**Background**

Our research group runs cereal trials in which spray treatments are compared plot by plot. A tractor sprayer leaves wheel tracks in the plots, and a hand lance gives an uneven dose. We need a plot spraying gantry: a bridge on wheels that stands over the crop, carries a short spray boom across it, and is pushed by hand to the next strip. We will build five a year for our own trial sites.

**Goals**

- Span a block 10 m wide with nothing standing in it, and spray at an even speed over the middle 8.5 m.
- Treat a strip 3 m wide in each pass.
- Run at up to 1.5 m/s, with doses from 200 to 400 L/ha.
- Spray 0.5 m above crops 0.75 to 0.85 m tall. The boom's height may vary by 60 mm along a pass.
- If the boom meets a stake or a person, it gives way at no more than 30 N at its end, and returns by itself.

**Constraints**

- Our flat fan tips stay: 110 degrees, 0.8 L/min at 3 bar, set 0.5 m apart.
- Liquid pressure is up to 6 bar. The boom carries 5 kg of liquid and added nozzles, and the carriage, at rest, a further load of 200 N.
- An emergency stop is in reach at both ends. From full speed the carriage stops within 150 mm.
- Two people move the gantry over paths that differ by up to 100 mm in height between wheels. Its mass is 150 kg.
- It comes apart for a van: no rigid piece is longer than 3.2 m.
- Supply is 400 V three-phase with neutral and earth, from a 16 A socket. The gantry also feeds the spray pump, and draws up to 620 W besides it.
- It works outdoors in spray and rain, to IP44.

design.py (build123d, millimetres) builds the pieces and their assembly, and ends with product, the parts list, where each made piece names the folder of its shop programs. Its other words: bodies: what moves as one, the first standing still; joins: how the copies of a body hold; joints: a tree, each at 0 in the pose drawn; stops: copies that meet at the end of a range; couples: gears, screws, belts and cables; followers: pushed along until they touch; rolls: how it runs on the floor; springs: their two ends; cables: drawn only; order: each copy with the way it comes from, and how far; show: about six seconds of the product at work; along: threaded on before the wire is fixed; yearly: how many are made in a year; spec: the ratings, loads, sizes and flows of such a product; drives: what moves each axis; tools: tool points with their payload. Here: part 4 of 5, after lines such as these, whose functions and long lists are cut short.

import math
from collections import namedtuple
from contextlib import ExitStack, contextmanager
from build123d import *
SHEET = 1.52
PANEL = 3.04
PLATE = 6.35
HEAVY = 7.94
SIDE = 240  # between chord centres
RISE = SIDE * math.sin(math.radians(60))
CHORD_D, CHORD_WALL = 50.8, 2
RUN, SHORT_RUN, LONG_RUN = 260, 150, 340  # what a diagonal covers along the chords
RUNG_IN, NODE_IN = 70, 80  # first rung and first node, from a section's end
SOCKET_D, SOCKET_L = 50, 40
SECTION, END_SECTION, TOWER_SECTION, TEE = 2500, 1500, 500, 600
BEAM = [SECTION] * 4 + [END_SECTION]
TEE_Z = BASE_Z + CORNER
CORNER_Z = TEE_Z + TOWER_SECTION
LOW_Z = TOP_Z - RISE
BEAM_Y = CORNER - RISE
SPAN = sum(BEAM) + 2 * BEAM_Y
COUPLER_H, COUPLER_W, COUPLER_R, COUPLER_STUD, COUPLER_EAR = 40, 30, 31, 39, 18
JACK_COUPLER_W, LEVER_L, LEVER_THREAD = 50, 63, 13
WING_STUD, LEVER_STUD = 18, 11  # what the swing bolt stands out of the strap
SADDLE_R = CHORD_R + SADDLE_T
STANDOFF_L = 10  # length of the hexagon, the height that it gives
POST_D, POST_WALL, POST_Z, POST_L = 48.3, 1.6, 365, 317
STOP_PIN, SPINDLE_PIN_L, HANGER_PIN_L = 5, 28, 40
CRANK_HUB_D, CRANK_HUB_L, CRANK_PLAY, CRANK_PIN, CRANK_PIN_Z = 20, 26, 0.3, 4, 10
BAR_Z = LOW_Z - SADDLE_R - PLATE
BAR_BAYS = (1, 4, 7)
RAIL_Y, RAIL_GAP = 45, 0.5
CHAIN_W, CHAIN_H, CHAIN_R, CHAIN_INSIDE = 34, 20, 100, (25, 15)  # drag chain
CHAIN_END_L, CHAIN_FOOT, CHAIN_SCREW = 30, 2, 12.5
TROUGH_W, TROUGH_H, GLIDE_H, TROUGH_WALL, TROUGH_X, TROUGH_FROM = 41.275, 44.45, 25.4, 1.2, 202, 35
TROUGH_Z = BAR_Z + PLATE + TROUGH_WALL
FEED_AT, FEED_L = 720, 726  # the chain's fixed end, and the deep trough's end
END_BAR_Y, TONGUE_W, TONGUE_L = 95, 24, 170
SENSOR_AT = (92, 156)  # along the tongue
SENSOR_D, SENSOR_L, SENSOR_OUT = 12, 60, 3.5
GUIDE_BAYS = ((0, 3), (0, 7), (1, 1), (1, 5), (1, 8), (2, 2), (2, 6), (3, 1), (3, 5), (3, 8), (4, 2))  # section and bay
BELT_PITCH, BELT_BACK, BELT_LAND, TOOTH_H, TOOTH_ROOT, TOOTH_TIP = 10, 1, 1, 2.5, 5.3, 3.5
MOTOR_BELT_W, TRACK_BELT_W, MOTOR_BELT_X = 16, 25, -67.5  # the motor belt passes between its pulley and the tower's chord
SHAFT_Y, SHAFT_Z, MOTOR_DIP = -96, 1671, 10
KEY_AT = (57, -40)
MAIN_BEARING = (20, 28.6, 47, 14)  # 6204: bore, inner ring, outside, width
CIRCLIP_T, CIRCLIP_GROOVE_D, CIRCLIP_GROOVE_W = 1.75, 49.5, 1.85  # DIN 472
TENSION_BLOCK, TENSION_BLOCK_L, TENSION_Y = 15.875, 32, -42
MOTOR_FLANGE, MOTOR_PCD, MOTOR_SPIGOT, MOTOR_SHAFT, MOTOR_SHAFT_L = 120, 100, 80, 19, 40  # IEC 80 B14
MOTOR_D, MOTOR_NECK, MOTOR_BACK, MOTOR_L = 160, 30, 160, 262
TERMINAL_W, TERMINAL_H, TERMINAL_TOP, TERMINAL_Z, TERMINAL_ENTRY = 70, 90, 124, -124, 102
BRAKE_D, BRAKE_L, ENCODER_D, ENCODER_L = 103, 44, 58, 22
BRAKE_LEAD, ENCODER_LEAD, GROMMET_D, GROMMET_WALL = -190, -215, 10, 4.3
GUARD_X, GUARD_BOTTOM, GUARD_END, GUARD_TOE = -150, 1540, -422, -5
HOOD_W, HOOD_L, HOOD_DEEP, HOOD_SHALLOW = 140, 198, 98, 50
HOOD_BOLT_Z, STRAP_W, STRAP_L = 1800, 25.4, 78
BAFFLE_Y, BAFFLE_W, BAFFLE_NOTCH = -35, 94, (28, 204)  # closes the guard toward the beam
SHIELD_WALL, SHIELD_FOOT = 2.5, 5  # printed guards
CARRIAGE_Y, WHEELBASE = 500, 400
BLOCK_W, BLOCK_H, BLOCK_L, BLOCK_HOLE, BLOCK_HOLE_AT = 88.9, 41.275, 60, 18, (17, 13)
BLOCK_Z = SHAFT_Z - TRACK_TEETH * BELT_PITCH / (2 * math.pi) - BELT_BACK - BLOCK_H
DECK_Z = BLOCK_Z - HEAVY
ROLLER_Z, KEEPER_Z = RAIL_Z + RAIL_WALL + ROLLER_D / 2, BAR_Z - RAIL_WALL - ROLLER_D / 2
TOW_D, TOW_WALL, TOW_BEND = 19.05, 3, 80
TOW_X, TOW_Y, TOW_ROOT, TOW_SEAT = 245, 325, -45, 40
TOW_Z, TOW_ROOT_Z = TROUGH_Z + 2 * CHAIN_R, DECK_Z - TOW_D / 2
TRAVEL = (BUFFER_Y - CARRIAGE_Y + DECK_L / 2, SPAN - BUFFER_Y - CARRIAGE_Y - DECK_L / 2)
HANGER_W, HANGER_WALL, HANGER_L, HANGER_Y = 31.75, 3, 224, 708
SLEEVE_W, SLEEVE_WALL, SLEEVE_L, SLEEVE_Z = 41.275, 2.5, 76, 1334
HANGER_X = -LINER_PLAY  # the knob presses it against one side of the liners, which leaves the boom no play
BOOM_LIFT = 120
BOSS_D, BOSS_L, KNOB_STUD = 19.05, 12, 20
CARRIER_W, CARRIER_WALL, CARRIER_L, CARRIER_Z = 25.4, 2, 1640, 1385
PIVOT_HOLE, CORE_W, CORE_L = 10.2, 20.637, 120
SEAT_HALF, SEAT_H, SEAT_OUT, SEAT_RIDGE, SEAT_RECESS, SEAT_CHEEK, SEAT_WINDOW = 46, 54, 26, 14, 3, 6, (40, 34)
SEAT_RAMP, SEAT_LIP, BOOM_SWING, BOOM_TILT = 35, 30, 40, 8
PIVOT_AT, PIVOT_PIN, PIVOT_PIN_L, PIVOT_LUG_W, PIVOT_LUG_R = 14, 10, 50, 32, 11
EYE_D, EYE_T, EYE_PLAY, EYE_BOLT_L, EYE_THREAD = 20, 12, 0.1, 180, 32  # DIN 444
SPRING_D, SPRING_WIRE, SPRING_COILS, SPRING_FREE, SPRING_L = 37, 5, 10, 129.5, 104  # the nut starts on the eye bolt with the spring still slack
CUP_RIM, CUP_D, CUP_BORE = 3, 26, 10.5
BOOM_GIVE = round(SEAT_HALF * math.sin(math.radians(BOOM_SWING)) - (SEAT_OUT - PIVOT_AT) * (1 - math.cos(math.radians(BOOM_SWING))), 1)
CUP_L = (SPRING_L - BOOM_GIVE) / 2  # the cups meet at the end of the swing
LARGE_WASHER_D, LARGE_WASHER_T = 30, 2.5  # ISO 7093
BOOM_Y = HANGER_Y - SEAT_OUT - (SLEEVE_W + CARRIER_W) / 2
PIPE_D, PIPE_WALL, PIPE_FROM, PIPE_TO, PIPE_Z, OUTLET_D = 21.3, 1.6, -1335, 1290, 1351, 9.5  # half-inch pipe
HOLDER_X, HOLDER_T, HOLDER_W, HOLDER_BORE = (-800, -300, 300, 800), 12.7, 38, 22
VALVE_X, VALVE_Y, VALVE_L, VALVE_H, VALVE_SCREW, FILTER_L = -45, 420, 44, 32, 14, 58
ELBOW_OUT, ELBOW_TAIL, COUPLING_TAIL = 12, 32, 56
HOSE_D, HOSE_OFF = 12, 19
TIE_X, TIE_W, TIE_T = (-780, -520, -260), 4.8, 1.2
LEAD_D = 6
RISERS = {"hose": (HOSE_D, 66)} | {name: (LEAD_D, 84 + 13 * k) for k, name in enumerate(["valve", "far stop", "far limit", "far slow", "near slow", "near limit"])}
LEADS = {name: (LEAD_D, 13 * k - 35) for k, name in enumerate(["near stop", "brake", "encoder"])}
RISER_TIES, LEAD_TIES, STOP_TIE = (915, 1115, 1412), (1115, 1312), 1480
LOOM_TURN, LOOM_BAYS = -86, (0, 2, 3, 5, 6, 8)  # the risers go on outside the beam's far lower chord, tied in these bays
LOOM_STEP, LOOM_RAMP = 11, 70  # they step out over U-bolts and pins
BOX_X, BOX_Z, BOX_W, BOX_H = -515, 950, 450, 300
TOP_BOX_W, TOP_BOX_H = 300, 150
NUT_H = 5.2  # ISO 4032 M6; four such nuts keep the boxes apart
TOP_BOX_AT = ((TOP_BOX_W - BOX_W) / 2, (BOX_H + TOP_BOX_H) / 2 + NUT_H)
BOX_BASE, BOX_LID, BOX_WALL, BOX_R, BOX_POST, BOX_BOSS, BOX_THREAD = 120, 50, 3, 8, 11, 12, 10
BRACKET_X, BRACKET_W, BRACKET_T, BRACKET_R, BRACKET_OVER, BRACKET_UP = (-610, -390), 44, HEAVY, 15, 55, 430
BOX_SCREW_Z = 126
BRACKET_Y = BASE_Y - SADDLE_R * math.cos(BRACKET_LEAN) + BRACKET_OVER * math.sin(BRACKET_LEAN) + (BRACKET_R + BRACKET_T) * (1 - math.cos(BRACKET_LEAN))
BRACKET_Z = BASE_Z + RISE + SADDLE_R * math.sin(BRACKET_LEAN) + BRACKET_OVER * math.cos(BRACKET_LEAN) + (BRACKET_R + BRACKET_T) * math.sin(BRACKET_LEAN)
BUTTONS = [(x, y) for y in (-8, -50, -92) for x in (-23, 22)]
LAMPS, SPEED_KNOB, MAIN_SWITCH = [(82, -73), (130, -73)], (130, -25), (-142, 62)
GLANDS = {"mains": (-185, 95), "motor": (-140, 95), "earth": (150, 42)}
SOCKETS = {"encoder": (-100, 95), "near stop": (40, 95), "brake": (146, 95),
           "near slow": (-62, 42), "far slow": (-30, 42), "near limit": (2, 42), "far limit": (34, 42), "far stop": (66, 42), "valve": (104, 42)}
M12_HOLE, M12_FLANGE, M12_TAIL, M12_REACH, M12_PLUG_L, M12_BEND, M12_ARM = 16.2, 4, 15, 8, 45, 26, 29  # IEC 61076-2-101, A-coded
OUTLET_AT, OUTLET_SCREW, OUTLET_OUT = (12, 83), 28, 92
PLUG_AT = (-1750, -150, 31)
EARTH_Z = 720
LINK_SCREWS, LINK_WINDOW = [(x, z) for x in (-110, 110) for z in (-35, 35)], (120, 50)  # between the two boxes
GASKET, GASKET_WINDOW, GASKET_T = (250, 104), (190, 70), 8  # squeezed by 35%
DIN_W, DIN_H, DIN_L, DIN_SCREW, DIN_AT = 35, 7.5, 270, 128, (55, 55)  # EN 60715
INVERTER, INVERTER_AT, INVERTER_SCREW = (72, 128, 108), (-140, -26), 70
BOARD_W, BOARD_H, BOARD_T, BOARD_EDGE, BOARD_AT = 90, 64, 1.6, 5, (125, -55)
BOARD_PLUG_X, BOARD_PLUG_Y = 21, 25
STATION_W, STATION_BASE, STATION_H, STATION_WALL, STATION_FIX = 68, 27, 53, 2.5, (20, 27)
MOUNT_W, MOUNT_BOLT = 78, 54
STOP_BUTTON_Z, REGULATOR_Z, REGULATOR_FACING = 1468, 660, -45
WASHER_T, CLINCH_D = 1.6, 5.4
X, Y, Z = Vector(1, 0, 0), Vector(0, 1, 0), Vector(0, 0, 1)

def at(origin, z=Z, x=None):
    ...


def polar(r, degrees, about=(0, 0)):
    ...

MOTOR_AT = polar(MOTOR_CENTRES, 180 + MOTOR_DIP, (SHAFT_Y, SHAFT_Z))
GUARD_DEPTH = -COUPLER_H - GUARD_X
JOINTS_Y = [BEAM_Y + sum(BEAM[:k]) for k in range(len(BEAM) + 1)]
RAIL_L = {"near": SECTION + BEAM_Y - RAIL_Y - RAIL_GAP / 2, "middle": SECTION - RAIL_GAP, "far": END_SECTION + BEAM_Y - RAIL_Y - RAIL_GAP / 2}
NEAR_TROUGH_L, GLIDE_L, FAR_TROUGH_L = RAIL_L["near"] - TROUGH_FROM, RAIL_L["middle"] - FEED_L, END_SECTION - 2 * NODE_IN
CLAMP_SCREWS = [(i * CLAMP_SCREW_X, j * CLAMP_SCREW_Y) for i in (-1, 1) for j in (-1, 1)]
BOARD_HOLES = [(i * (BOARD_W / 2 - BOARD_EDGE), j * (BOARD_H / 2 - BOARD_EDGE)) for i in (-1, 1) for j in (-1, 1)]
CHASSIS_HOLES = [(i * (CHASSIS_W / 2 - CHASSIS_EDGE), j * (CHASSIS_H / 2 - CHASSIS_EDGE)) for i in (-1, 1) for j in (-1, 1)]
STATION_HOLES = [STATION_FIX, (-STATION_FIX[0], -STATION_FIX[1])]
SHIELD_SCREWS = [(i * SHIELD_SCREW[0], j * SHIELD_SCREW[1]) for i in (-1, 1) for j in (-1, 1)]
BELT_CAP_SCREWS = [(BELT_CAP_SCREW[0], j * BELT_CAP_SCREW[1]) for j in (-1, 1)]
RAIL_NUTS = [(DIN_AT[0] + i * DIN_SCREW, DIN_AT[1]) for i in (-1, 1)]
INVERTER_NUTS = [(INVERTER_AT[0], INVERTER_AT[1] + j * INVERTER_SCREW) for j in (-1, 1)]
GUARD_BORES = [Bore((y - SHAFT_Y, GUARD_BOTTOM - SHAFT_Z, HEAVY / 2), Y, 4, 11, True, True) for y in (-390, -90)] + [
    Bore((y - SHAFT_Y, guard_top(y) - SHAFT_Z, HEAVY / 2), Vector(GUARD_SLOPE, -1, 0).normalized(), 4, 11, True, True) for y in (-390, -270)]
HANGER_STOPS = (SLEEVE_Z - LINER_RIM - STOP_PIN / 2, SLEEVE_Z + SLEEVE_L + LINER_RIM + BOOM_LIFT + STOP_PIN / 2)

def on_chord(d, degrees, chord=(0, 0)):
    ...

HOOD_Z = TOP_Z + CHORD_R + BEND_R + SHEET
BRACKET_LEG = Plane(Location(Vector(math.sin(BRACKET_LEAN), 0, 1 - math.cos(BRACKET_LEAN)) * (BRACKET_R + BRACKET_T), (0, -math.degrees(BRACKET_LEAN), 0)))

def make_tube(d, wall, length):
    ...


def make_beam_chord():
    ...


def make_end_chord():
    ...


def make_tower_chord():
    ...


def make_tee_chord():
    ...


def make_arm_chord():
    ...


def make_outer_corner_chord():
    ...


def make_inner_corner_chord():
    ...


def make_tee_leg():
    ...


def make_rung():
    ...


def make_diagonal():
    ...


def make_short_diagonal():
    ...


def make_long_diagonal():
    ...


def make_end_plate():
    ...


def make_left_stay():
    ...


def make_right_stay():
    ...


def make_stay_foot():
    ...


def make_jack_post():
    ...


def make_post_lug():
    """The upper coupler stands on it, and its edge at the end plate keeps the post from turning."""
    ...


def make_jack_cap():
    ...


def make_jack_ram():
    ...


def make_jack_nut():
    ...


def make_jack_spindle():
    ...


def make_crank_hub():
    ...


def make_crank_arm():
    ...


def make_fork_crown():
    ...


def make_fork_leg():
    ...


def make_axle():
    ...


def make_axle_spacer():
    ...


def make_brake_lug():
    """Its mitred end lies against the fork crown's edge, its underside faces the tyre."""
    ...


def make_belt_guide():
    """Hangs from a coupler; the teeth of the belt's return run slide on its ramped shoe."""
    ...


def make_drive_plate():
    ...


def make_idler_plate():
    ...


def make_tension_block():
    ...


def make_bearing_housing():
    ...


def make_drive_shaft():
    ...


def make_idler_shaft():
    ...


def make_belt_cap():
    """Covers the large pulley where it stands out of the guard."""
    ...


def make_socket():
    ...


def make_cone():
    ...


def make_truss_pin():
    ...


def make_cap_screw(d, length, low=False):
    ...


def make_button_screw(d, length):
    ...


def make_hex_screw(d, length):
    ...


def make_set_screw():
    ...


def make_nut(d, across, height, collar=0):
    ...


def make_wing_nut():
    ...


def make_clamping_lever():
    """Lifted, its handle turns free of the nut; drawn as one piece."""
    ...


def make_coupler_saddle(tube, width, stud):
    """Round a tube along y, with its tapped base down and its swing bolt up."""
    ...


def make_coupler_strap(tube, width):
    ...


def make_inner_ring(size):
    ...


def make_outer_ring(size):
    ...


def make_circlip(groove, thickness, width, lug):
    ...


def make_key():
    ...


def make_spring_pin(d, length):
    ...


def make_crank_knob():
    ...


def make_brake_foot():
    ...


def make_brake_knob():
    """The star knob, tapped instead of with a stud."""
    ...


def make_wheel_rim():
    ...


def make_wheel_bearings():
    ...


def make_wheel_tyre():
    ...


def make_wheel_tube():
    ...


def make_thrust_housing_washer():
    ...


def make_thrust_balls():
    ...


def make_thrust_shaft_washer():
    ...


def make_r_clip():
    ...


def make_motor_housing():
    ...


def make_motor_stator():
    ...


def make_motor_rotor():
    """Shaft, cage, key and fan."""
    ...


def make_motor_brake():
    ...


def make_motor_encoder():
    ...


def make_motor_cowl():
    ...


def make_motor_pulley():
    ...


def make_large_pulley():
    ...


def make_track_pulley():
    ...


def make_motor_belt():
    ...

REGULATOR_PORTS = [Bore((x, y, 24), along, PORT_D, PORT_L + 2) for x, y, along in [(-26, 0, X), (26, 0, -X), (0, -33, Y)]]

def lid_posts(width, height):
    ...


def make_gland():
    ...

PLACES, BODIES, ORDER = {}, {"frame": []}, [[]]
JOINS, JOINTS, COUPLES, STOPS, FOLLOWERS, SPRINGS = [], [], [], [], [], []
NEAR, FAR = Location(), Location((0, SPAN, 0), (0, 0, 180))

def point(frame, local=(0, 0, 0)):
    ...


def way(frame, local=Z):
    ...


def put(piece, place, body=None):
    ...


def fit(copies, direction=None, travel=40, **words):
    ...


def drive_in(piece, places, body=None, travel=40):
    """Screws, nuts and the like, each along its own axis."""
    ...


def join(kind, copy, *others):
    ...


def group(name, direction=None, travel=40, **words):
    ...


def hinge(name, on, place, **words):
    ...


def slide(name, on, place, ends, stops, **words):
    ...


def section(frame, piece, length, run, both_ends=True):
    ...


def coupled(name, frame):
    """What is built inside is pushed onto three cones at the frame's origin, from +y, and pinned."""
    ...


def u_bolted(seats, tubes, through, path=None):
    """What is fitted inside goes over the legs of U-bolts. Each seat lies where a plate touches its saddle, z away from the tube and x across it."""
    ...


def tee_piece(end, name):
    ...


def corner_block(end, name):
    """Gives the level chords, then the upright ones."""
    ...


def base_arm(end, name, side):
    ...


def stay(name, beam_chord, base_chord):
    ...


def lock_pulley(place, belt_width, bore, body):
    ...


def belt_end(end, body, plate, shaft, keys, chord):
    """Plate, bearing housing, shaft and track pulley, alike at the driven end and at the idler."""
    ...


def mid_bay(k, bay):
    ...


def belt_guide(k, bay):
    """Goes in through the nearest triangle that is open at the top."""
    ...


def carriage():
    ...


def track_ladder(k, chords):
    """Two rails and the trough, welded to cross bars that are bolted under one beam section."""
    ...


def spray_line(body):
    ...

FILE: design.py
def boom():
    seat = at((0, HANGER_Y - SLEEVE_W / 2, CARRIER_Z), -Y, X)
    pivot, knob_z = point(seat, Z * PIVOT_AT), SLEEVE_Z + SLEEVE_L / 2
    with group("sleeve with seat", -Z, 120):
        sleeve = fit(put("Boom sleeve", Pos(0, HANGER_Y, SLEEVE_Z), "boom"))
        lugs = fit([put("Pivot lug", seat * at(Y * side * (EYE_T / 2 + EYE_PLAY), Y * side, Z), "boom") for side in (-1, 1)], -Y)
        join("weld", sleeve, *lugs, *drive_in("Knob boss", [at((SLEEVE_W / 2, HANGER_Y, knob_z), X)], "boom"))
        liners = [fit(put("Sleeve liner", at((0, HANGER_Y, z), inward, X), "boom"), -inward) for z, inward in [(SLEEVE_Z, Z), (SLEEVE_Z + SLEEVE_L, -Z)]]
        join("glue", sleeve, *liners)
        notches = drive_in("Boom seat", [seat], "boom")[0]
        drive_in("Eye bolt", [seat * Pos(0, 0, PIVOT_AT)], "boom swing")
        join("press", *drive_in("Pivot pin", [Pos(pivot - Z * (PIVOT_PIN_L / 2))], "boom", SEAT_H + 5), *lugs)
    knob = drive_in("Star knob", [at((HANGER_X + HANGER_W / 2 + KNOB_STUD, HANGER_Y, knob_z), X)], "boom")[0]
    stops = drive_in("Hanger pin", [at((HANGER_X + HANGER_PIN_L / 2, HANGER_Y, z), X, Y) for z in HANGER_STOPS], "carriage", HANGER_PIN_L + 5)
    join("press", "Hanger-1", *stops)
    with group("spray boom", path=[Y * -EYE_BOLT_L, Z * -100]):
        carrier = fit(put("Boom carrier", Pos(0, BOOM_Y, CARRIER_Z), "boom tilt"))
        fit(put("Carrier core", Pos(0, BOOM_Y, CARRIER_Z), "boom tilt"), X, CARRIER_L / 2 + CORE_L)
        with group("spray line", -Z, 60):
            spray_line("boom tilt")
        drive_in("Cap screw M5x10", [Pos(x, BOOM_Y, CARRIER_Z - CARRIER_W / 2 + CARRIER_WALL) for x in HOLDER_X], "boom tilt")
    foot = seat * Pos(0, 0, SEAT_OUT + CARRIER_W + CUP_RIM)
    head = foot * Pos(0, 0, SPRING_L)
    stack = [("Spring cup", foot, "boom give"), ("Boom spring", foot, "boom give"), ("Spring cup", head * Rot(180, 0, 0), "boom swing"),
             ("Large washer", head * Pos(0, 0, CUP_RIM), "boom swing"), ("Lock nut M10", head * Pos(0, 0, CUP_RIM + LARGE_WASHER_T), "boom swing")]
    inner, spring, outer, *_ = [fit(put(*item), path=[Y * (pivot.Y - EYE_BOLT_L - CUP_L - 2 - item[1].position.Y), Z * -200]) for item in stack]
    fit([join("tie", put("Hose tie", Pos(x, BOOM_Y, CARRIER_Z), "boom tilt"), carrier) for x in TIE_X], in_place="tied")
    slide("boom", "carriage", Pos(0, HANGER_Y, SLEEVE_Z), (0, BOOM_LIFT), [list(pair) for pair in zip(liners, stops)], holds_by=[knob, "Hanger-1"])
    hinge("boom swing", "boom", Pos(pivot), range=[-BOOM_SWING, BOOM_SWING])
    slide("boom give", "boom swing", foot, (0, BOOM_GIVE), [[carrier, notches], [inner, outer]])
    hinge("boom tilt", "boom give", foot, range=[-BOOM_TILT, BOOM_TILT])
    STOPS.extend({"joint": "boom tilt", "at": side * BOOM_TILT, "between": [carrier, notches]} for side in (-1, 1))
    FOLLOWERS.append({"joint": "boom give", "between": [carrier, notches], "toward": -1})
    SPRINGS.append({"copy": spring, "from": ["boom give", foot.position], "to": ["boom swing", head.position]})


def din_row(frame, names):
    rail, x = fit(put("DIN rail", frame)), 10 - DIN_SCREW
    for name in names:
        width = MODULES[name][0]
        join("clamp", fit(put(name, frame * Pos(x + width / 2, 0, 0)), way(frame, X), DIN_L), rail)
        x += width + 2


def close_box(frame, width, height):
    drive_in("Lid screw", [frame * Pos(x, y, BOX_BASE + BOX_LID - 2) for x, y in lid_posts(width, height)], travel=70)

def controls(chords):
    for x, along_chord in zip(BRACKET_X, (90, -10)):
        frame = at((x, BRACKET_Y, BRACKET_Z), -Y, -Z)
        slant = frame * BRACKET_LEG.location
        with u_bolted([slant * Pos(BRACKET_OVER + along, 0, 0) for along in (0, SIDE)], [chords[1], chords[0]], BRACKET_T, [way(slant) * -19, X * along_chord, way(slant) * -55]):
            fit(put("Box bracket", frame), way(slant), 150)
    with group("boxes", -Y):
        fit(put("Control box", BOX))
        link = BOX * at((TOP_BOX_AT[0], BOX_H / 2, BOX_BASE / 2), Y, X)
        drive_in("Cap screw M6x20", [link * at((x, z, -BOX_WALL), -Z) for x, z in LINK_SCREWS], travel=25)
        drive_in("Nut M6", [link * Pos(x, z) for x, z in LINK_SCREWS])
        drive_in("Box gasket", [link * Pos(0, 0, (NUT_H - GASKET_T) / 2)])  # drawn at its free thickness
        fit(put("Supply box", TOP_BOX), Z)
        drive_in("Lock nut M6", [link * Pos(x, z, NUT_H + BOX_WALL) for x, z in LINK_SCREWS], travel=20)
        outlet = BOX * at((BOX_W / 2, *OUTLET_AT), X, -Z)
        fit([put("Pump socket", outlet), put("Pump socket cover", outlet * at((0, -40, OUTLET_OUT), -Y))], X)
        drive_in("Button screw M4x12", [outlet * at((0, side * OUTLET_SCREW, -BOX_WALL), -Z) for side in (-1, 1)])
        for name, (x, z) in GLANDS.items():
            drive_in("Mains gland" if name == "mains" else "Gland", [BOX * at((x, -BOX_H / 2, z), -Y, X)])
        drive_in("Gland nut", [BOX * at((x, BOX_WALL - BOX_H / 2, z), Y) for x, z in GLANDS.values()], travel=15)
        for name, place in SOCKET_SEATS.items():
            drive_in("Encoder socket" if name == "encoder" else "Lead socket", [place])
        drive_in("Socket nut", [place * at((0, 0, -BOX_WALL), -Z) for place in SOCKET_SEATS.values()], travel=20)
    holes = [(x - BOX_X, side * BOX_SCREW_Z) for x in BRACKET_X for side in (-1, 1)]
    drive_in("Sealing washer", [BOX * Pos(x, y, BOX_WALL) for x, y in holes], travel=BOX_BASE + 25)
    drive_in("Cap screw M6x25", [BOX * Pos(x, y, BOX_WALL + WASHER_T) for x, y in holes], travel=BOX_BASE + 25)
    drive_in("Washer M6", [BOX * at((x, y, -BRACKET_T), -Z) for x, y in holes], travel=20)
    drive_in("Lock nut M6", [BOX * at((x, y, -BRACKET_T - WASHER_T), -Z) for x, y in holes], travel=20)
    with group("chassis", -Y, BOX_BASE + 10):
        plate = fit(put("Chassis plate", CHASSIS * Pos(0, 0, -PANEL)))
        join("press", plate, *drive_in("Clinch nut", [CHASSIS * at((x, y, -PANEL), -Z) for x, y in RAIL_NUTS + INVERTER_NUTS]))
        with group("control row", -Y):
            din_row(CHASSIS * Pos(DIN_AT), ["Logic controller", "Safety relay", "Terminal strip"])
        drive_in("Inverter", [CHASSIS * Pos(INVERTER_AT)])
        drive_in("Button screw M4x8", [CHASSIS * Pos(x, y, 1) for x, y in RAIL_NUTS] + [CHASSIS * Pos(x, y, 3) for x, y in INVERTER_NUTS])
        drive_in("Standoff", [BOARD * Pos(x, y, -STANDOFF_L) for x, y in BOARD_HOLES])
        drive_in("Driver board", [BOARD])
        drive_in("Button screw M3x6", [BOARD * Pos(x, y, BOARD_T) for x, y in BOARD_HOLES])
    drive_in("Button screw M4x12", [CHASSIS * Pos(x, y) for x, y in CHASSIS_HOLES], travel=BOX_BASE)
    with group("supply row", -Y, BOX_BASE):
        din_row(TOP_BOX * Pos(0, 0, BOX_BOSS), ["Power supply", "Residual current device", "Circuit breaker", "Pump contactor"])
    drive_in("Button screw M4x10", [TOP_BOX * Pos(side * DIN_SCREW, 0, BOX_BOSS + 1) for side in (-1, 1)], travel=BOX_BASE)
    drive_in("Supply lid", [TOP_BOX * Pos(0, 0, BOX_BASE + BOX_LID)])
    close_box(TOP_BOX, TOP_BOX_W, TOP_BOX_H)
    with group("control panel", -Y):
        fit(put("Control lid", LID))
        for piece, places in [("Push button", BUTTONS), ("Signal lamp", LAMPS), ("Speed knob", [SPEED_KNOB]), ("Main switch", [MAIN_SWITCH])]:
            drive_in(piece, [LID * Pos(place) for place in places], travel=50)
            drive_in("Panel nut", [LID * at((*place, -BOX_WALL), -Z) for place in places], travel=50)
    close_box(BOX, BOX_W, BOX_H)
    drive_in("Washer M6", [EARTH_STUD])
    drive_in("Cap screw M6x20", [EARTH_STUD * Pos(0, 0, WASHER_T)])
    drive_in("Lock nut M6", [EARTH_STUD * at((0, 0, -BRACKET_T), -Z)], travel=15)


@contextmanager
def on_tube_mount(name, mount, tube):
    """What is fitted inside is screwed to a plate that one U-bolt holds on an upright tube. Gives the backs of the plate's holes."""
    with u_bolted([mount * Pos(0, MOUNT_BOLT, -PANEL)], [tube], PANEL), group(name, way(mount)):
        fit(put("Tube mount", mount * Pos(0, 0, -PANEL)))
        yield [mount * at((x, y, -PANEL), -Z) for x, y in STATION_HOLES]


def stop_station(name, end, chord):
    mount = end * STOP_MOUNT
    with on_tube_mount(name, mount, chord) as behind:
        drive_in("Stop station base", [mount])
        drive_in("Button screw M4x12", [mount * Pos(x, y, STATION_WALL) for x, y in STATION_HOLES])
        drive_in("Lock nut M4", behind)
        drive_in("Gland", [end * STOP_GLAND])
        fit([put(piece, mount) for piece in ("Stop station lid", "Stop button")], way(mount))


def regulator(leg):
    with on_tube_mount("regulator", REGULATOR_MOUNT, leg) as behind:
        drive_in("Regulator", [REGULATOR_MOUNT])
        drive_in("Button screw M4x12", behind)
    for place in (REGULATOR_IN, REGULATOR_OUT, REGULATOR_RETURN):
        drive_in("Hose coupling", [place], travel=15)


def tie(piece, place, onto, body=None):
    fit(join("tie", put(piece, place, body), onto), in_place="tied")


def round_beam(y, degrees):
    """A tie's place on the beam's far lower chord."""
    return at((SIDE / 2, y, LOW_Z), -Y, X) * Rot(0, 0, degrees)


# Width, height, depth and poles of the devices on the DIN rails
MODULES = {"Logic controller": (108, 90, 62, 14), "Safety relay": (45, 99, 100, 8), "Terminal strip": (72, 56, 48, 12),
           "Power supply": (52.5, 90, 58, 4), "Residual current device": (71, 84, 74, 4), "Circuit breaker": (71, 84, 74, 4), "Pump contactor": (36, 84, 66, 4)}
# In each section: the trough's pieces, from and to where they reach, and how far they are raised
TROUGHS = [[("Near trough", TROUGH_FROM, RAIL_L["near"], 0)], [("Middle trough", 0, SECTION, 0)], [("Feed trough", 0, FEED_L, 0), ("Short glide trough", FEED_L, SECTION, CHAIN_H)],
           [("Long glide trough", 0, SECTION, CHAIN_H)], [("Far trough", 0, FAR_TROUGH_L, CHAIN_H)]]
AXLE_BLOCKS = [Pos(0, CARRIAGE_Y + side * WHEELBASE / 2, BLOCK_Z) for side in (-1, 1)]
TOW_ARM = at((0, TOW_Y, TOW_ROOT_Z), -Y, X)
VALVE = Vector(VALVE_X, VALVE_Y, DECK_Z - VALVE_H / 2)
VALVE_ELBOWS = [at(VALVE + Y * (VALVE_L / 2 + FILTER_L), Y, -X), at(VALVE - Y * (VALVE_L / 2), -Y, -Z)]
PIPE_INLET = at((PIPE_FROM, BOOM_Y, PIPE_Z), -X, Z)
DRIVE_SEAT = at((-COUPLER_H, SHAFT_Y, SHAFT_Z), X, Y)
LARGE_PULLEY = at((MOTOR_BELT_X, SHAFT_Y, SHAFT_Z), -X, -Y)
TENSIONER = FAR * at((-COUPLER_H - HEAVY - TENSION_BLOCK / 2, 0, SHAFT_Z), Y)
TO_MOTOR = Vector(0, *polar(1, 180 + MOTOR_DIP))
MOTOR = at((-COUPLER_H, *MOTOR_AT), -X, Z)
MOTOR_GLAND = MOTOR * at((TERMINAL_H / 2, TERMINAL_ENTRY, TERMINAL_Z), X)
BOX = at((BOX_X, BRACKET_Y - BRACKET_T, BOX_Z), -Y, X)
TOP_BOX, CHASSIS, LID = BOX * Pos(TOP_BOX_AT), BOX * Pos(0, 0, BOX_BOSS + PANEL), BOX * Pos(0, 0, BOX_BASE + BOX_LID)
BOARD = CHASSIS * Pos(*BOARD_AT, STANDOFF_L)
EARTH_STUD = at((BRACKET_X[1], BRACKET_Y - BRACKET_T, EARTH_Z), -Y)
STOP_MOUNT = at((0, -RISE - SADDLE_R - PANEL, STOP_BUTTON_Z), -Y, X)
STOP_GLAND = STOP_MOUNT * at((0, -STATION_W / 2, STATION_BASE / 2 + 1), -Y, X)
SOCKET_SEATS = {name: BOX * at((x, -BOX_H / 2, z), -Y, X) for name, (x, z) in SOCKETS.items()}
REGULATOR_MOUNT = Location((SIDE / 2, 0, REGULATOR_Z), (0, 0, REGULATOR_FACING)) * at(X * (SADDLE_R + PANEL), X, Y)  # gauge and knob on the operator's side
REGULATOR_IN, REGULATOR_OUT, REGULATOR_RETURN = [REGULATOR_MOUNT * at(port.at, -port.along, tail) for port, tail in zip(REGULATOR_PORTS, (Y, Y, X + Z))]
BARS_Y = [mid_bay(k, bay) for k, length in enumerate(BEAM) for bay in BAR_BAYS if bay * RUN < length]
# Each sensor's bar and its place on the tongue. From 1.5 m/s the brake stops 27 kg in 125: the near limit trips 140 before its buffer,
# the far one 290 before, with the boom still 440 from the tower
SENSOR_BARS = {"near limit": (END_BAR_Y, SENSOR_AT[1]), "near slow": (BARS_Y[0], SENSOR_AT[0]), "far slow": (BARS_Y[-2], SENSOR_AT[1]), "far limit": (BARS_Y[-1], SENSOR_AT[0])}
SENSORS = {name: Pos(0, bar + along, BAR_Z - SENSOR_OUT) for name, (bar, along) in SENSOR_BARS.items()}
SENSOR_PLUGS = {name: place * Location((0, 0, SENSOR_L - M12_REACH), (0, 0, -35)) for name, place in SENSORS.items()}
FEED_SECTION = len(BEAM) // 2
FIXED_END, MOVING_END = Pos(TROUGH_X, JOINTS_Y[FEED_SECTION] + RAIL_GAP / 2 + FEED_AT, TROUGH_Z), Pos(TROUGH_X, TOW_Y, TOW_Z)

# The near tower on its base, the beam, and the far leg on its base
NEAR_LEGS = tee_piece(NEAR, "near")
LEFT_ARM, RIGHT_ARM = base_arm(NEAR, "near left arm", -1), base_arm(NEAR, "near right arm", 1)
with coupled("near tower", at((0, 0, TEE_Z), -Y, X)) as joint:
    NEAR_TOWER = section(joint, "Tower chord", TOWER_SECTION, LONG_RUN)
with coupled("near corner", at((0, 0, CORNER_Z), -Y, X)):
    NEAR_CORNER, NEAR_UPRIGHTS = corner_block(NEAR, "near")
BEAM_CHORDS = []
for number, length in enumerate(BEAM):
    with coupled(f"beam section {number + 1}", Pos(0, JOINTS_Y[number], LOW_Z)) as joint:
        BEAM_CHORDS.append(section(joint, "Beam chord" if length == SECTION else "End chord", length, RUN))
with coupled("far corner", Pos(0, JOINTS_Y[-1], LOW_Z)):
    FAR_CORNER, FAR_UPRIGHTS = corner_block(FAR, "far")
with coupled("far tower", FAR * at((0, 0, CORNER_Z), -Y, -X)) as joint:
    section(joint, "Tower chord", TOWER_SECTION, LONG_RUN)
with coupled("far tee", FAR * at((0, 0, TEE_Z), -Y, -X)):
    tee_piece(FAR, "far")
base_arm(FAR, "far left arm", 1)
base_arm(FAR, "far right arm", -1)
stay("Left stay", NEAR_CORNER[2], LEFT_ARM[1])
stay("Right stay", NEAR_CORNER[0], RIGHT_ARM[1])

# The drive
belt_end(NEAR, "drive shaft", "Drive plate", "Drive shaft", KEY_AT, NEAR_UPRIGHTS[1])
with group("motor with pulley", X, 60):
    fit([put(piece, MOTOR) for piece in ("Motor housing", "Motor stator", "Motor brake", "Motor encoder", "Motor cowl")] + [put("Motor rotor", at(MOTOR.position, -X, -TO_MOTOR), "motor")])
    fit(put("Motor pulley", at((MOTOR_BELT_X, *MOTOR_AT), X, TO_MOTOR), "motor"), -X)
    lock_pulley(PLACES["Motor pulley"][0], MOTOR_BELT_W, MOTOR_SHAFT, "motor")
    drive_in("Gland", [MOTOR_GLAND])
    join("snap", "Motor cowl-1", *drive_in("Grommet", [MOTOR * at((-MOTOR_D / 2, 0, z), -X) for z in (BRAKE_LEAD, ENCODER_LEAD)]))
drive_in("Washer M6", [MOTOR * Pos(*polar(MOTOR_PCD / 2, 45 + 90 * k), HEAVY) for k in range(4)])
drive_in("Cap screw M6x20", [MOTOR * Pos(*polar(MOTOR_PCD / 2, 45 + 90 * k), HEAVY + WASHER_T) for k in range(4)])
fit(put("Motor belt", at(LARGE_PULLEY.position, X, TO_MOTOR)), in_place="wound")  # endless, and slipped over the pulleys with the motor slid in
belt_cap = DRIVE_SEAT * at((0, 0, -HEAVY), -Z, X)
fit(put("Belt cap", belt_cap), turn={"at": belt_cap.position, "axis": X, "angle": -50}, path=[Vector(0, *polar(70, -78)), Z * -25, Y * 300])
drive_in("Button screw M5x12", [belt_cap * Pos(x, y, SHIELD_FOOT) for x, y in BELT_CAP_SCREWS], travel=70)
hinge("motor", "frame", at(MOTOR.position, X))

# The idler, and the guides of the return run
belt_end(FAR, "idler", "Idler plate", "Idler shaft", KEY_AT[:1], FAR_UPRIGHTS[1])
for number, bay in GUIDE_BAYS:
    belt_guide(number, bay)

# Track, carriage, belt and boom
track_ladder(0, BEAM_CHORDS[0])
slide("carriage", "frame", at((0, CARRIAGE_Y, ROLLER_Z), Y), TRAVEL, [["Axle block-1", "Buffer-1"], ["Axle block-2", "Buffer-2"]])
with group("trolley", Y, SECTION + 150):
    carriage()
for number in range(1, len(BEAM)):
    track_ladder(number, BEAM_CHORDS[number])
fit(put("Track belt", at((0, SHAFT_Y, SHAFT_Z), X, Y)), in_place="threaded")
for side, block, opening in zip((-1, 1), AXLE_BLOCKS, (BEAM_Y + 25, BEAM_Y + NODE_IN + RUN)):
    through_lattice = [Z * 2, Y * (BEAM_Y + NODE_IN + 3 * RUN + side * 73 - block.position.Y), X * 24, Z * 75, X * -SIDE]
    fit(put("Belt clamp", block * at((0, 0, BLOCK_H + BELT_BACK + BELT_LAND + PLATE), -Z, X * side), "carriage"), path=through_lattice)
    for x, y in CLAMP_SCREWS:
        fit(put("Button screw M5x16", block * Pos(x, y, BLOCK_H + BELT_BACK + BELT_LAND + PLATE), "carriage"), path=[Z * 20, Y * (opening - block.position.Y - y), Z * 110, X * SIDE])
drive_in("Sensor", list(SENSORS.values()), travel=20)
drive_in("Sensor nut", [place * Pos(0, 0, SENSOR_OUT + PLATE) for place in SENSORS.values()])
drive_in("Sensor plug", list(SENSOR_PLUGS.values()), travel=15)
boom()

# Guards, hoods, stop buttons, regulator and boxes
with group("guard with baffle", -X, 150):
    join("weld", fit(put("Guard", DRIVE_SEAT * Pos(0, 0, -GUARD_DEPTH))), fit(put("Guard baffle", at((GUARD_X + SHEET, BAFFLE_Y + SHEET, SHAFT_Z), -Y, X)), Y))
for hole in GUARD_BORES:
    drive_in("Button screw M4x10", [DRIVE_SEAT * at(Vector(hole.at) - Z * HEAVY - hole.along * SHEET, -hole.along)])
for name, tower, uprights in [("near", NEAR, NEAR_UPRIGHTS), ("far", FAR, FAR_UPRIGHTS)]:
    steps = [(56.5, 0), (3.5, -9), (6, -7.5), (4, -7.5), (6, -3.5), (SIDE, 0)]  # off the pulley, and round the outer chord
    fit(put("Pulley guard", tower * DRIVE_SEAT), path=[way(tower, X) * x + way(tower, Y) * y for x, y in steps])
    drive_in("Button screw M5x12", [tower * DRIVE_SEAT * Pos(x, y, SHIELD_FOOT) for x, y in SHIELD_SCREWS], travel=SIDE)
    hood_seat = tower * at((0, -RISE - SADDLE_R, HOOD_BOLT_Z), -Y, X)
    with u_bolted([hood_seat], [uprights[1]], SHEET + PLATE):
        fit(put("Hood", tower * at((0, -RISE - SADDLE_R, HOOD_Z), -Z, -X)), path=[way(hood_seat) * 22, Z * HOOD_DEEP])
        drive_in("Backing strap", [hood_seat * Pos(0, 0, SHEET)])
    stop_station(f"{name} stop station", tower, uprights[1])
regulator(NEAR_LEGS[0])
controls(LEFT_ARM)
for name, place in SOCKET_SEATS.items():
    drive_in("Encoder plug" if name == "encoder" else "Lead plug", [place * Pos(0, 0, M12_FLANGE)], travel=20)

# Hose and leads lie outside the lattice: unplugged and untied, they come off as one loom before the truss is parted
for z in RISER_TIES:
    tie("Riser tie", Pos(SIDE / 2, 0, z), (NEAR_TOWER if z < CORNER_Z else NEAR_UPRIGHTS)[2])
for z in LEAD_TIES:
    tie("Lead tie", Pos(0, -RISE, z), NEAR_TOWER[1])
FAR_STOP_AT = RISERS["far stop"][1] + LOOM_TURN
for number, chords in enumerate(BEAM_CHORDS):
    for y in [mid_bay(number, bay) for bay in LOOM_BAYS]:
        if y < FIXED_END.position.Y + RUN / 2:
            tie("Riser tie" if y < BARS_Y[0] else "Loom tie", round_beam(y, LOOM_TURN), chords[2])
        elif y < JOINTS_Y[-1]:
            tie("Lead tie", round_beam(y, FAR_STOP_AT - LEADS["near stop"][1]), chords[2])
tie("Stop tie", round_beam(JOINTS_Y[-1] + SOCKET_L + 10, FAR_STOP_AT), FAR_CORNER[2])
tie("Stop tie", Pos(SIDE / 2, SPAN, STOP_TIE), FAR_UPRIGHTS[0])
for place in [Pos(TOW_X, TOW_Y, TOW_Z - 70), at((TOW_X / 2, TOW_Y, TOW_ROOT_Z), -X, Z)]:
    tie("Arm tie", place, "Tow arm-1", "carriage")
fit(put("Mains plug", at(PLUG_AT, -X)), Z)

# Hoses and cables

CABLES = []
BLUE, GREY, BLACK, EARTH = "#1f78b8 plastic", "grey plastic", "black rubber", "#8fb020 plastic"
NEUTRAL, RED = "#6fa8dc plastic", "red plastic"
HOSE_X, LEAD_X = TROUGH_X + 3.3, TROUGH_X - 6.2  # side by side in the chain
FEED_Z, CHAIN_Z = TROUGH_Z + CHAIN_H / 2, TOW_Z + CHAIN_H / 2


def cable(d, finish, *route):
    """Straight runs between corners. A name changes the body that carries them, a number the radius of the bends."""
    corners, body, radius = [], "frame", 3.5 * d
    for item in route:
        if isinstance(item, str):
            body = item
        elif isinstance(item, (int, float)):
            radius = item
        else:
            corners.append((body, Vector(item), radius))
    runs = [b[1] - a[1] for a, b in zip(corners, corners[1:])]
    wanted = [0, *[corner[2] * math.tan(math.radians(a.get_angle(b)) / 2) for corner, a, b in zip(corners[1:], runs, runs[1:])], 0]
    share = [min(1, run.length / (a + b + 0.001)) for run, a, b in zip(runs, wanted, wanted[1:])]
    through = []
    for k, (body, corner, _) in enumerate(corners):
        near = slice(max(k - 1, 0), k + 1)
        for side, run in zip((-1, 1), runs[near]):
            place = corner + run.normalized() * (side * wanted[k] * min(share[near]))
            if not through or (place - through[-1][1]).length > 0.5:
                through.append([body, place, run.normalized()])
    CABLES.append({"d": d, "finish": finish, "through": through})


def boxed(*places):
    """In the lower box: across, up, and out from its back."""
    return [point(BOX, place) for place in places]


def supplied(*places):
    """The same in the upper box."""
    return [point(TOP_BOX, place) for place in places]


def gland(name, inside, drop):
    """From a height in the box, out through its floor, down to a height above the ground."""
    x, z = GLANDS[name]
    return boxed((x, inside, z), (x, drop - BOX_Z, z))


def socket_tail(name, inside):
    """From a height in the box down to the back of a socket."""
    x, z = SOCKETS[name]
    return boxed((x, inside, z), (x, M12_TAIL - BOX_H / 2, z))


def plug_tail(name, drop):
    """From a plug under the box down to a height above the ground."""
    end = point(SOCKET_SEATS[name], Z * (M12_FLANGE + M12_PLUG_L - M12_REACH))
    return [end, Vector(end.X, end.Y, drop)]


def terminal(device, pole, row, z, lead=15):
    """Out of a pole in a device's upper (1) or lower (-1) row, z from the box's back."""
    (width, height, _, poles), place = MODULES[device], PLACES[device][0]
    x, out = (pole + 0.5) * width / poles - width / 2, z - (BOX.position - place.position).Y
    return [point(place, (x, row * (height / 2 + beyond), out)) for beyond in (0, lead)]


def wire(d, finish, start, end, *between):
    cable(d, finish, *terminal(*start), *between, *terminal(*end)[::-1])


def barb(elbow, beyond=0, tail=ELBOW_TAIL):
    return point(elbow, (tail + beyond, 0, ELBOW_OUT))


def coupling(place, lead):
    return [barb(place, beyond, COUPLING_TAIL) for beyond in (0, lead)]


def board_plug(i, j, beyond=0):
    return point(BOARD, (i * BOARD_PLUG_X, j * (BOARD_PLUG_Y + 5 + beyond), BOARD_T + 3.2))


def under_motor(z, d):
    return [point(MOTOR, (-MOTOR_D / 2 - 22, 0, z)), point(MOTOR, (-d / 2, 0, z))]


def loom(name, y, step=0):
    """On the beam's far lower chord."""
    d, degrees = RISERS[name]
    x, z = on_chord(d, degrees + LOOM_TURN, (SIDE / 2, LOW_Z))
    return Vector(x + step, y, z)


def riser(name, start):
    """Up the tower's inner chord, and across to the outside of the beam's lower chord."""
    place, k = on_chord(*RISERS[name], (SIDE / 2, 0)), list(RISERS).index(name)
    return [(*place, start), (*place, RISER_TIES[-1] + 20 + 6 * k), (place[0] + 4, place[1] + 40 - 2 * k, 1490 + 8 * k), (160, 166 - 7.5 * k, 1590)]


def along_beam(name, until):
    """From the top of its riser along the chord, stepping out over each U-bolt, and the hose over the truss pins too."""
    humps = sorted(y for y in BARS_Y + JOINTS_Y[1:] * (name == "hose") if y < until)
    start = loom(name, 185 - 7.5 * list(RISERS).index(name))
    return [(160, start.Y, start.Z), loom(name, BEAM_Y, LOOM_STEP), loom(name, BEAM_Y + LOOM_RAMP),
            *[loom(name, y + side * LOOM_RAMP, LOOM_STEP * (not side)) for y in humps for side in (-1, 0, 1) if y + side * LOOM_RAMP < until],
            loom(name, until, LOOM_STEP * any(until - y < LOOM_RAMP for y in humps))]


def to_riser(name, drop):
    """From its plug under the box, and behind the tower to its far chord."""
    out, place = plug_tail(name, drop), on_chord(*RISERS[name], (SIDE / 2, 0))
    return [*out, (BOX_X, 60, drop), (20, 60, drop), (*place, drop + 70), *riser(name, RISER_TIES[0])]


def to_outer_chord(name, drop, turn, top):
    """From its plug under the box, round the room for the pump's plug, through the tower, and up its outer chord."""
    out, place = plug_tail(name, drop), on_chord(*LEADS[name], (0, -RISE))
    return [*out, (-290, out[1].Y, drop), (-245, -245, drop), (-150, -245, drop), (-105, turn[1], drop + 130), (*turn, drop + 130), (turn[0], place[1], drop + 150), (*place, drop + 260), (*place, top)]


def chained(x):
    """From the chain's fixed end along the trough, and round its bend to the moving end."""
    start, end = [place.position.Y - CHAIN_END_L for place in (FIXED_END, MOVING_END)]
    return [(x, start, FEED_Z), "carriage", CHAIN_R, (x, end - CHAIN_R - 5, FEED_Z), (x, end - CHAIN_R - 5, CHAIN_Z), (x, end, CHAIN_Z)]


def into_station(end):
    return [point(end * STOP_GLAND, Z * z) for z in (55, -19)]


# The drag chain, 6.2 m of 25 x 15 inside and R100, glides on itself and then in the raised trough. Its bend travels half as far
# as the carriage; drawn as a round sleeve whose bend goes with the carriage
cable(CHAIN_H - 0.5, "black plastic", *chained(TROUGH_X))
FEED_Y = FIXED_END.position.Y  # hose and valve lead turn into the chain under the raised trough

# Liquid: from the pump over the ground, with a spare turn hung on the tower, to the regulator, which sends back to the tank what the nozzles don't take;
# on to the filter; from the valve, with slack for the boom's lift and swing, to the pipe
cable(HOSE_D, BLUE, (-1500, -330, 6), 300, (-600, -235, 6), (-275, -275, 190), (-300, -275, 400), (-275, -160, 620), 42, (-205, -140, 735), (-355, -150, 735), 100, (-345, -150, 600), 160, (-430, -260, 400), (-400, -260, 190),
      (-60, -260, 170), (-75, -260, 400), 60, (-215, -190, 520), (-215, -135, 640), (-110, -95, 740), 42, (-40, -95, 765), *coupling(REGULATOR_IN, 49)[::-1])
cable(HOSE_D, BLUE, *coupling(REGULATOR_RETURN, 40), (265, 60, 560), 100, (265, 60, 320), 200, (-250, -120, 200), (-600, -190, 19), (-900, -330, 19), (-520, -380, 6), (-275, -455, 6), (40, -515, 6), (420, -525, 6))
cable(HOSE_D, BLUE, *coupling(REGULATOR_OUT, 30), (150, 34, 785), *riser("hose", 820), *along_beam("hose", FEED_Y + 40), (148, FEED_Y + 80, 1612), (126, FEED_Y + 130, 1608), (126, FEED_Y + 190, 1608), (HOSE_X, FEED_Y + 190, FEED_Z - 3), *chained(HOSE_X), 38,
      (HOSE_X, TOW_Y + 55, CHAIN_Z), (283, TOW_Y + 55, CHAIN_Z), (283, TOW_Y - 22, CHAIN_Z), 210, (283, TOW_Y - 22, 1262), barb(VALVE_ELBOWS[0], 50) - Z * 266, 42, barb(VALVE_ELBOWS[0], 50), barb(VALVE_ELBOWS[0]))
cable(HOSE_D, BLUE, "carriage", barb(VALVE_ELBOWS[1]), 60, barb(VALVE_ELBOWS[1], 140), (-60, 540, 1355), "boom tilt", (-130, BOOM_Y - HOSE_OFF, CARRIER_Z), (-CARRIER_L / 2, BOOM_Y - HOSE_OFF, CARRIER_Z), (-950, BOOM_Y, PIPE_Z + 18),
      (-1200, BOOM_Y, PIPE_Z + 18), 38, barb(PIPE_INLET, 100), barb(PIPE_INLET))

# Mains, inside the boxes. Main switch, residual current device and breaker have four poles: N, L1, L2, L3
RCD, BREAKER, CONTACTOR, SUPPLY, PLC, RELAY, STRIP = "Residual current device", "Circuit breaker", "Pump contactor", "Power supply", "Logic controller", "Safety relay", "Terminal strip"
OUTLET_L, OUTLET_N, OUTLET_PE = [boxed(*[(x, OUTLET_AT[0] + y, OUTLET_AT[1] + z) for x in (195, BOX_W / 2)]) for y, z in [(3, 4), (1, -5), (-5.5, 0)]]
# Cord, switched cores and earth have slack, so that the lid can be folded down
cable(10, BLACK, *boxed((*MAIN_SWITCH, 128), (*MAIN_SWITCH, 75), (-205, 62, 75), (-205, -40, 95)), *gland("mains", -110, 620), 200, (-840, -275, 420), (-1300, -290, 6), (-1600, *PLUG_AT[1:]), PLUG_AT)  # five cores
cable(7, BLACK, *boxed((-142, 53, 136), (-142, -110, 136), (-80, -110, 136), (-80, 100, 136), (-112, 130, 62)), *terminal(RCD, 1, -1, 62)[::-1])  # N, L1, L2, L3
wire(5, BLACK, (RCD, 2, 1, 50, 20), (BREAKER, 1, 1, 50, 20))  # N, L1, L2, L3
cable(6, BLACK, *terminal(BREAKER, 1, -1, 64, 58), *boxed((-115, 105, 64), (-115, 38, 64)))  # L1, L2, L3 to the inverter
wire(3, BLACK, (BREAKER, 1, -1, 30, 22), (SUPPLY, 0, -1, 30, 19))  # L1 and N to the power supply
wire(3, NEUTRAL, (BREAKER, 0, -1, 30, 17), (SUPPLY, 1, -1, 30, 14))
wire(5, BLACK, (BREAKER, 2, -1, 56, 20), (CONTACTOR, 1, -1, 56, 20))  # L1, L2, L3 through the contactor to the pump socket
cable(6, BLACK, *terminal(CONTACTOR, 1, 1, 56, 22), *supplied((96, 64, 110), (50, -20, 110), (50, -60, 79)), *boxed((-25, 135, 79), (195, 135, 87)), *OUTLET_L)
cable(3, NEUTRAL, *terminal(BREAKER, 0, -1, 50, 48), *boxed((195, 140, 50)), *OUTLET_N)  # N to the pump socket
# Earth: from the cord to the strip's last three blocks, and from there to pump socket, inverter and motor, upper rail, and frame
cable(4, EARTH, *boxed((-133, 62, 136), (-112, 62, 136), (-112, -30, 150), (-60, -30, 150), (-60, 62, 150), (149, 112, 136)), *terminal(STRIP, 9, 1, 42, 29)[::-1])
cable(4, EARTH, *terminal(STRIP, 11, -1, 42, 20), *OUTLET_PE)
cable(4, EARTH, *terminal(STRIP, 10, 1, 24, 32), *boxed((-165, 115, 24), (-165, 70, 55), (-165, 38, 55)))
cable(4, EARTH, *terminal(STRIP, 11, 1, 40, 44), *boxed((-20, 127, 40)), *supplied((55, -66, 40), (DIN_SCREW, -66, 40), (DIN_SCREW, 0, 40), (DIN_SCREW, 0, BOX_BOSS + 1)))
cable(6, EARTH, *terminal(STRIP, 10, -1, 42, 22), *boxed((150, -50, 62), (150, -90, 62)), *gland("earth", -125, EARTH_Z + 30), point(EARTH_STUD) + (6, -3, 5))

# 24 V and signals in the boxes
wire(4, GREY, (SUPPLY, 3, -1, 42, 12), (STRIP, 3, 1, 42, 36), *supplied((-52, -62, 42)), *boxed((-127, 119, 42)))
wire(3, GREY, (STRIP, 0, 1, 32, 34), (RELAY, 4, 1, 32, 12))
wire(3, GREY, (STRIP, 1, 1, 32, 40), (PLC, 12, 1, 32, 23))
cable(3, GREY, *terminal(RELAY, 7, -1, 30, 12), board_plug(-1, 1, 12), board_plug(-1, 1))  # safe 24 V to J1
cable(3, GREY, *terminal(RELAY, 0, -1, 70, 17), *boxed((-104, -12, 70)))  # safe torque off
wire(3, GREY, (RELAY, 0, 1, 55, 12), (PLC, 10, 1, 55, 16))  # safe 24 V for the controller's outputs, and the signal that cancels its run
wire(3, GREY, (PLC, 6, 1, 46, 30), (CONTACTOR, 2, -1, 46, 14), *supplied((50, -56, 46)))  # the contactor's coil
wire(3, GREY, (RELAY, 2, 1, 71, 18), (CONTACTOR, 3, -1, 58, 25), *boxed((-20, 122, 71)), *supplied((55, -67, 71)))  # its mirror contact
cable(3, GREY, *terminal(PLC, 13, -1, 40, 28), *boxed((110, -18, 46), (125, -5, 36)), board_plug(1, 1, 20), board_plug(1, 1))  # controller to J2
cable(4, GREY, *terminal(PLC, 0, -1, 55, 30), *boxed((-104, -20, 55)))  # controller to inverter
for name, end in [("near slow", (PLC, 1)), ("far slow", (PLC, 4)), ("near limit", (RELAY, 1)), ("far limit", (RELAY, 2)), ("near stop", (RELAY, 3)), ("far stop", (RELAY, 4))]:
    cable(3, GREY, *terminal(*end, -1, 52, 35), *socket_tail(name, -120))
cable(3, GREY, board_plug(-1, -1), board_plug(-1, -1, 15), *socket_tail("valve", -120))
cable(3, GREY, board_plug(1, -1), board_plug(1, -1, 15), *boxed((135, -108, 60)), *socket_tail("brake", -115))
cable(4, GREY, *boxed((-112, -90, 95), (-112, -102, 95)), *socket_tail("encoder", -122))
RESET_BUTTON = BUTTONS[-1]
for number, (x, y) in enumerate(sorted([*BUTTONS, SPEED_KNOB, *LAMPS])):  # with a loop, so that the lid can be folded down
    lane, front, bottom, back = 11 * number - 56, 104 - y / 6, y / 6 - 112, 75 + 2.2 * number
    wiper = [(None, 0, BLACK)] * ((x, y) == SPEED_KNOB)  # the potentiometer's third lead
    for pole, side, colour in [(5, -2.5, RED), (6, 2.5, BLUE), *wiper]:
        end = terminal(RELAY, pole, -1, back, 20)[::-1] if (x, y) == RESET_BUTTON else boxed((lane + side, -15, back), (lane + side, 20, back), (lane + side, 20, 61))
        cable(2, colour, *boxed((x + side, y, 128), (x + side, y, front), (x + side, bottom, front), (x + side, bottom, back)), *end)

# Out to motor, encoder, brake, stop buttons, sensors and valve
cable(10, GREY, *gland("motor", -90, 700), (-290, -198, 700), (-245, -247, 700), (-145, -247, 700), (-95, -150, 830), (70, -150, 830), 120, (40, -330, 880), 600, (-15, -432, 1300), 40, (-15, -432, 1730), (0, -300, 1745), point(MOTOR_GLAND, Z * 72), point(MOTOR_GLAND, Z * -37))
cable(LEAD_D, GREY, *to_outer_chord("encoder", 712, (42, -160), 1340), (37, -212, 1420), (37, -212, 1526), *under_motor(ENCODER_LEAD, ENCODER_D))
cable(LEAD_D, GREY, *to_outer_chord("brake", 732, (54, -160), 1340), (39, -220, 1420), (39, -220, 1526), *under_motor(BRAKE_LEAD, BRAKE_D))
cable(LEAD_D, GREY, *to_outer_chord("near stop", 722, (66, -160), 1318), *into_station(NEAR))
DROPS = {name: 683 + 7 * k for k, name in enumerate(RISERS)}
FAR_DOWN = on_chord(LEAD_D, 0, (SIDE / 2, SPAN))
cable(LEAD_D, GREY, *to_riser("far stop", DROPS["far stop"]), *along_beam("far stop", SPAN - 170), (153, SPAN - 135, 1595), (*FAR_DOWN, STOP_TIE + 50), (*FAR_DOWN, STOP_TIE - 40), (140, SPAN + 90, 1350), *into_station(FAR))
for name, plug in SENSOR_PLUGS.items():
    over = point(plug, (170, 0, M12_BEND))
    run = [(160, 121, over.Z)] if name == "near limit" else along_beam(name, over.Y - 50)
    cable(LEAD_D, BLACK, *to_riser(name, DROPS[name]), *run, over, point(plug, (M12_ARM, 0, M12_BEND)))
ON_ARM = Vector(TOW_X, TOW_Y + (TOW_D + LEAD_D) / 2, TOW_ROOT_Z)
cable(LEAD_D, BLACK, *to_riser("valve", DROPS["valve"]), *along_beam("valve", FEED_Y + 60), (LEAD_X, FEED_Y + 60, FEED_Z), *chained(LEAD_X), 21,
      (LEAD_X, TOW_Y + 75, CHAIN_Z), (ON_ARM.X, TOW_Y + 75, CHAIN_Z - 15), (ON_ARM.X, ON_ARM.Y, TOW_Z - 30), TOW_BEND, ON_ARM, 21, (70, ON_ARM.Y, ON_ARM.Z), VALVE + (90, 0, -38), VALVE + (46, 0, -38))


def copies(piece, shape):
    return [place * shape for place in PLACES[piece]]


if __name__ == "__main__":
    assembly = Compound(children=[
        *copies("Tee chord", make_tee_chord()),  # Tee chord
        *copies("Rung", make_rung()),  # Rung
        *copies("Short diagonal", make_short_diagonal()),  # Short diagonal
        *copies("Socket", make_socket()),  # Socket
        *copies("Tee leg", make_tee_leg()),  # Tee leg
        *copies("Cone", make_cone()),  # Cone
        *copies("Truss pin", make_truss_pin()),  # Truss pin
        *copies("R-clip", make_r_clip()),  # R-clip
        *copies("Arm chord", make_arm_chord()),  # Arm chord
        *copies("Long diagonal", make_long_diagonal()),  # Long diagonal
        *copies("End plate", make_end_plate()),  # End plate

        *copies("Coupler saddle", make_coupler_saddle(CHORD_D, COUPLER_W, WING_STUD)),  # Coupler saddle
        *copies("Jack coupler saddle", make_coupler_saddle(POST_D, JACK_COUPLER_W, LEVER_STUD)),  # Jack coupler saddle
        *copies("Cap screw M10x20", make_cap_screw(10, 20)),  # Cap screw M10x20
        *copies("Fork crown", make_fork_crown()),  # Fork crown
        *copies("Fork leg", make_fork_leg()),  # Fork leg
        *copies("Jack ram", make_jack_ram()),  # Jack ram
        *copies("Jack nut", make_jack_nut()),  # Jack nut
        *copies("Jack spindle", make_jack_spindle()),  # Jack spindle
        *copies("Spindle pin", make_spring_pin(STOP_PIN, SPINDLE_PIN_L)),  # Spindle pin
        *copies("Thrust shaft washer", make_thrust_shaft_washer()),  # Thrust shaft washer
        *copies("Thrust balls", make_thrust_balls()),  # Thrust balls
        *copies("Thrust housing washer", make_thrust_housing_washer()),  # Thrust housing washer
        *copies("Jack post", make_jack_post()),  # Jack post
        *copies("Post lug", make_post_lug()),  # Post lug
        *copies("Jack cap", make_jack_cap()),  # Jack cap
        *copies("Guide nut", make_nut(6, 10, NUT_H)),  # Guide nut
        *copies("Button screw M6x12", make_button_screw(6, 12)),  # Button screw M6x12
        *copies("Crank hub", make_crank_hub()),  # Crank hub
        *copies("Crank arm", make_crank_arm()),  # Crank arm
        *copies("Crank knob", make_crank_knob()),  # Crank knob
        *copies("Spring pin", make_spring_pin(CRANK_PIN, CRANK_HUB_D)),  # Spring pin
        *copies("Wheel rim", make_wheel_rim()),  # Wheel rim
        *copies("Wheel tyre", make_wheel_tyre()),  # Wheel tyre
        *copies("Wheel tube", make_wheel_tube()),  # Wheel tube
        *copies("Wheel bearings", make_wheel_bearings()),  # Wheel bearings
        *copies("Axle", make_axle()),  # Axle
        *copies("Axle spacer", make_axle_spacer()),  # Axle spacer
        *copies("Brake lug", make_brake_lug()),  # Brake lug
        *copies("Brake foot", make_brake_foot()),  # Brake foot
        *copies("Brake knob", make_brake_knob()),  # Brake knob
        *copies("Hex screw M10x20", make_hex_screw(10, 20)),  # Hex screw M10x20
        *copies("Coupler strap", make_coupler_strap(CHORD_D, COUPLER_W)),  # Coupler strap
        *copies("Jack coupler strap", make_coupler_strap(POST_D, JACK_COUPLER_W)),  # Jack coupler strap
        *copies("Clamping lever", make_clamping_lever()),  # Clamping lever
        *copies("Wing nut", make_wing_nut()),  # Wing nut
        *copies("Tower chord", make_tower_chord()),  # Tower chord
        *copies("Inner corner chord", make_inner_corner_chord()),  # Inner corner chord
        *copies("Outer corner chord", make_outer_corner_chord()),  # Outer corner chord
        *copies("Diagonal", make_diagonal()),  # Diagonal
        *copies("Beam chord", make_beam_chord()),  # Beam chord
        *copies("End chord", make_end_chord()),  # End chord
        *copies("Left stay", make_left_stay()),  # Left stay
        *copies("Stay foot", make_stay_foot()),  # Stay foot
        *copies("Right stay", make_right_stay()),  # Right stay
        *copies("Drive plate", make_drive_plate()),  # Drive plate
        *copies("Drive shaft", make_drive_shaft()),  # Drive shaft
        *copies("Shaft bearing inner ring", make_inner_ring(MAIN_BEARING)),  # Shaft bearing inner ring
        *copies("Shaft bearing outer ring", make_outer_ring(MAIN_BEARING)),  # Shaft bearing outer ring
        *copies("Bearing housing", make_bearing_housing()),  # Bearing housing
        *copies("Circlip", make_circlip(CIRCLIP_GROOVE_D, CIRCLIP_T, 4.4, 6.4)),  # Circlip
        *copies("Washer M6", make_tube(12, 2.8, WASHER_T)),  # Washer M6
        *copies("Cap screw M6x20", make_cap_screw(6, 20)),  # Cap screw M6x20
        *copies("Key", make_key()),  # Key
        *copies("Large pulley", make_large_pulley()),  # Large pulley
        *copies("Set screw M5x8", make_set_screw()),  # Set screw M5x8
        *copies("Track pulley", make_track_pulley()),  # Track pulley
        *copies("Motor housing", make_motor_housing()),  # Motor housing
        *copies("Motor stator", make_motor_stator()),  # Motor stator
        *copies("Motor brake", make_motor_brake()),  # Motor brake
        *copies("Motor encoder", make_motor_encoder()),  # Motor encoder
        *copies("Motor cowl", make_motor_cowl()),  # Motor cowl
        *copies("Motor rotor", make_motor_rotor()),  # Motor rotor
        *copies("Motor pulley", make_motor_pulley()),  # Motor pulley
        *copies("Gland", make_gland()),  # Gland
        *copies("Motor belt", make_motor_belt()),  # Motor belt
        *copies("Belt cap", make_belt_cap()),  # Belt cap
        *copies("Button screw M5x12", make_button_screw(5, 12)),  # Button screw M5x12
        *copies("Idler plate", make_idler_plate()),  # Idler plate
        *copies("Tension block", make_tension_block()),  # Tension block
        *copies("Idler shaft", make_idler_shaft()),  # Idler shaft
        *copies("Nut M6", make_nut(6, 10, NUT_H)),  # Nut M6
        *copies("Hex screw M6x50", make_hex_screw(6, 50)),  # Hex screw M6x50
        *copies("Belt guide", make_belt_guide()),  # Belt guide
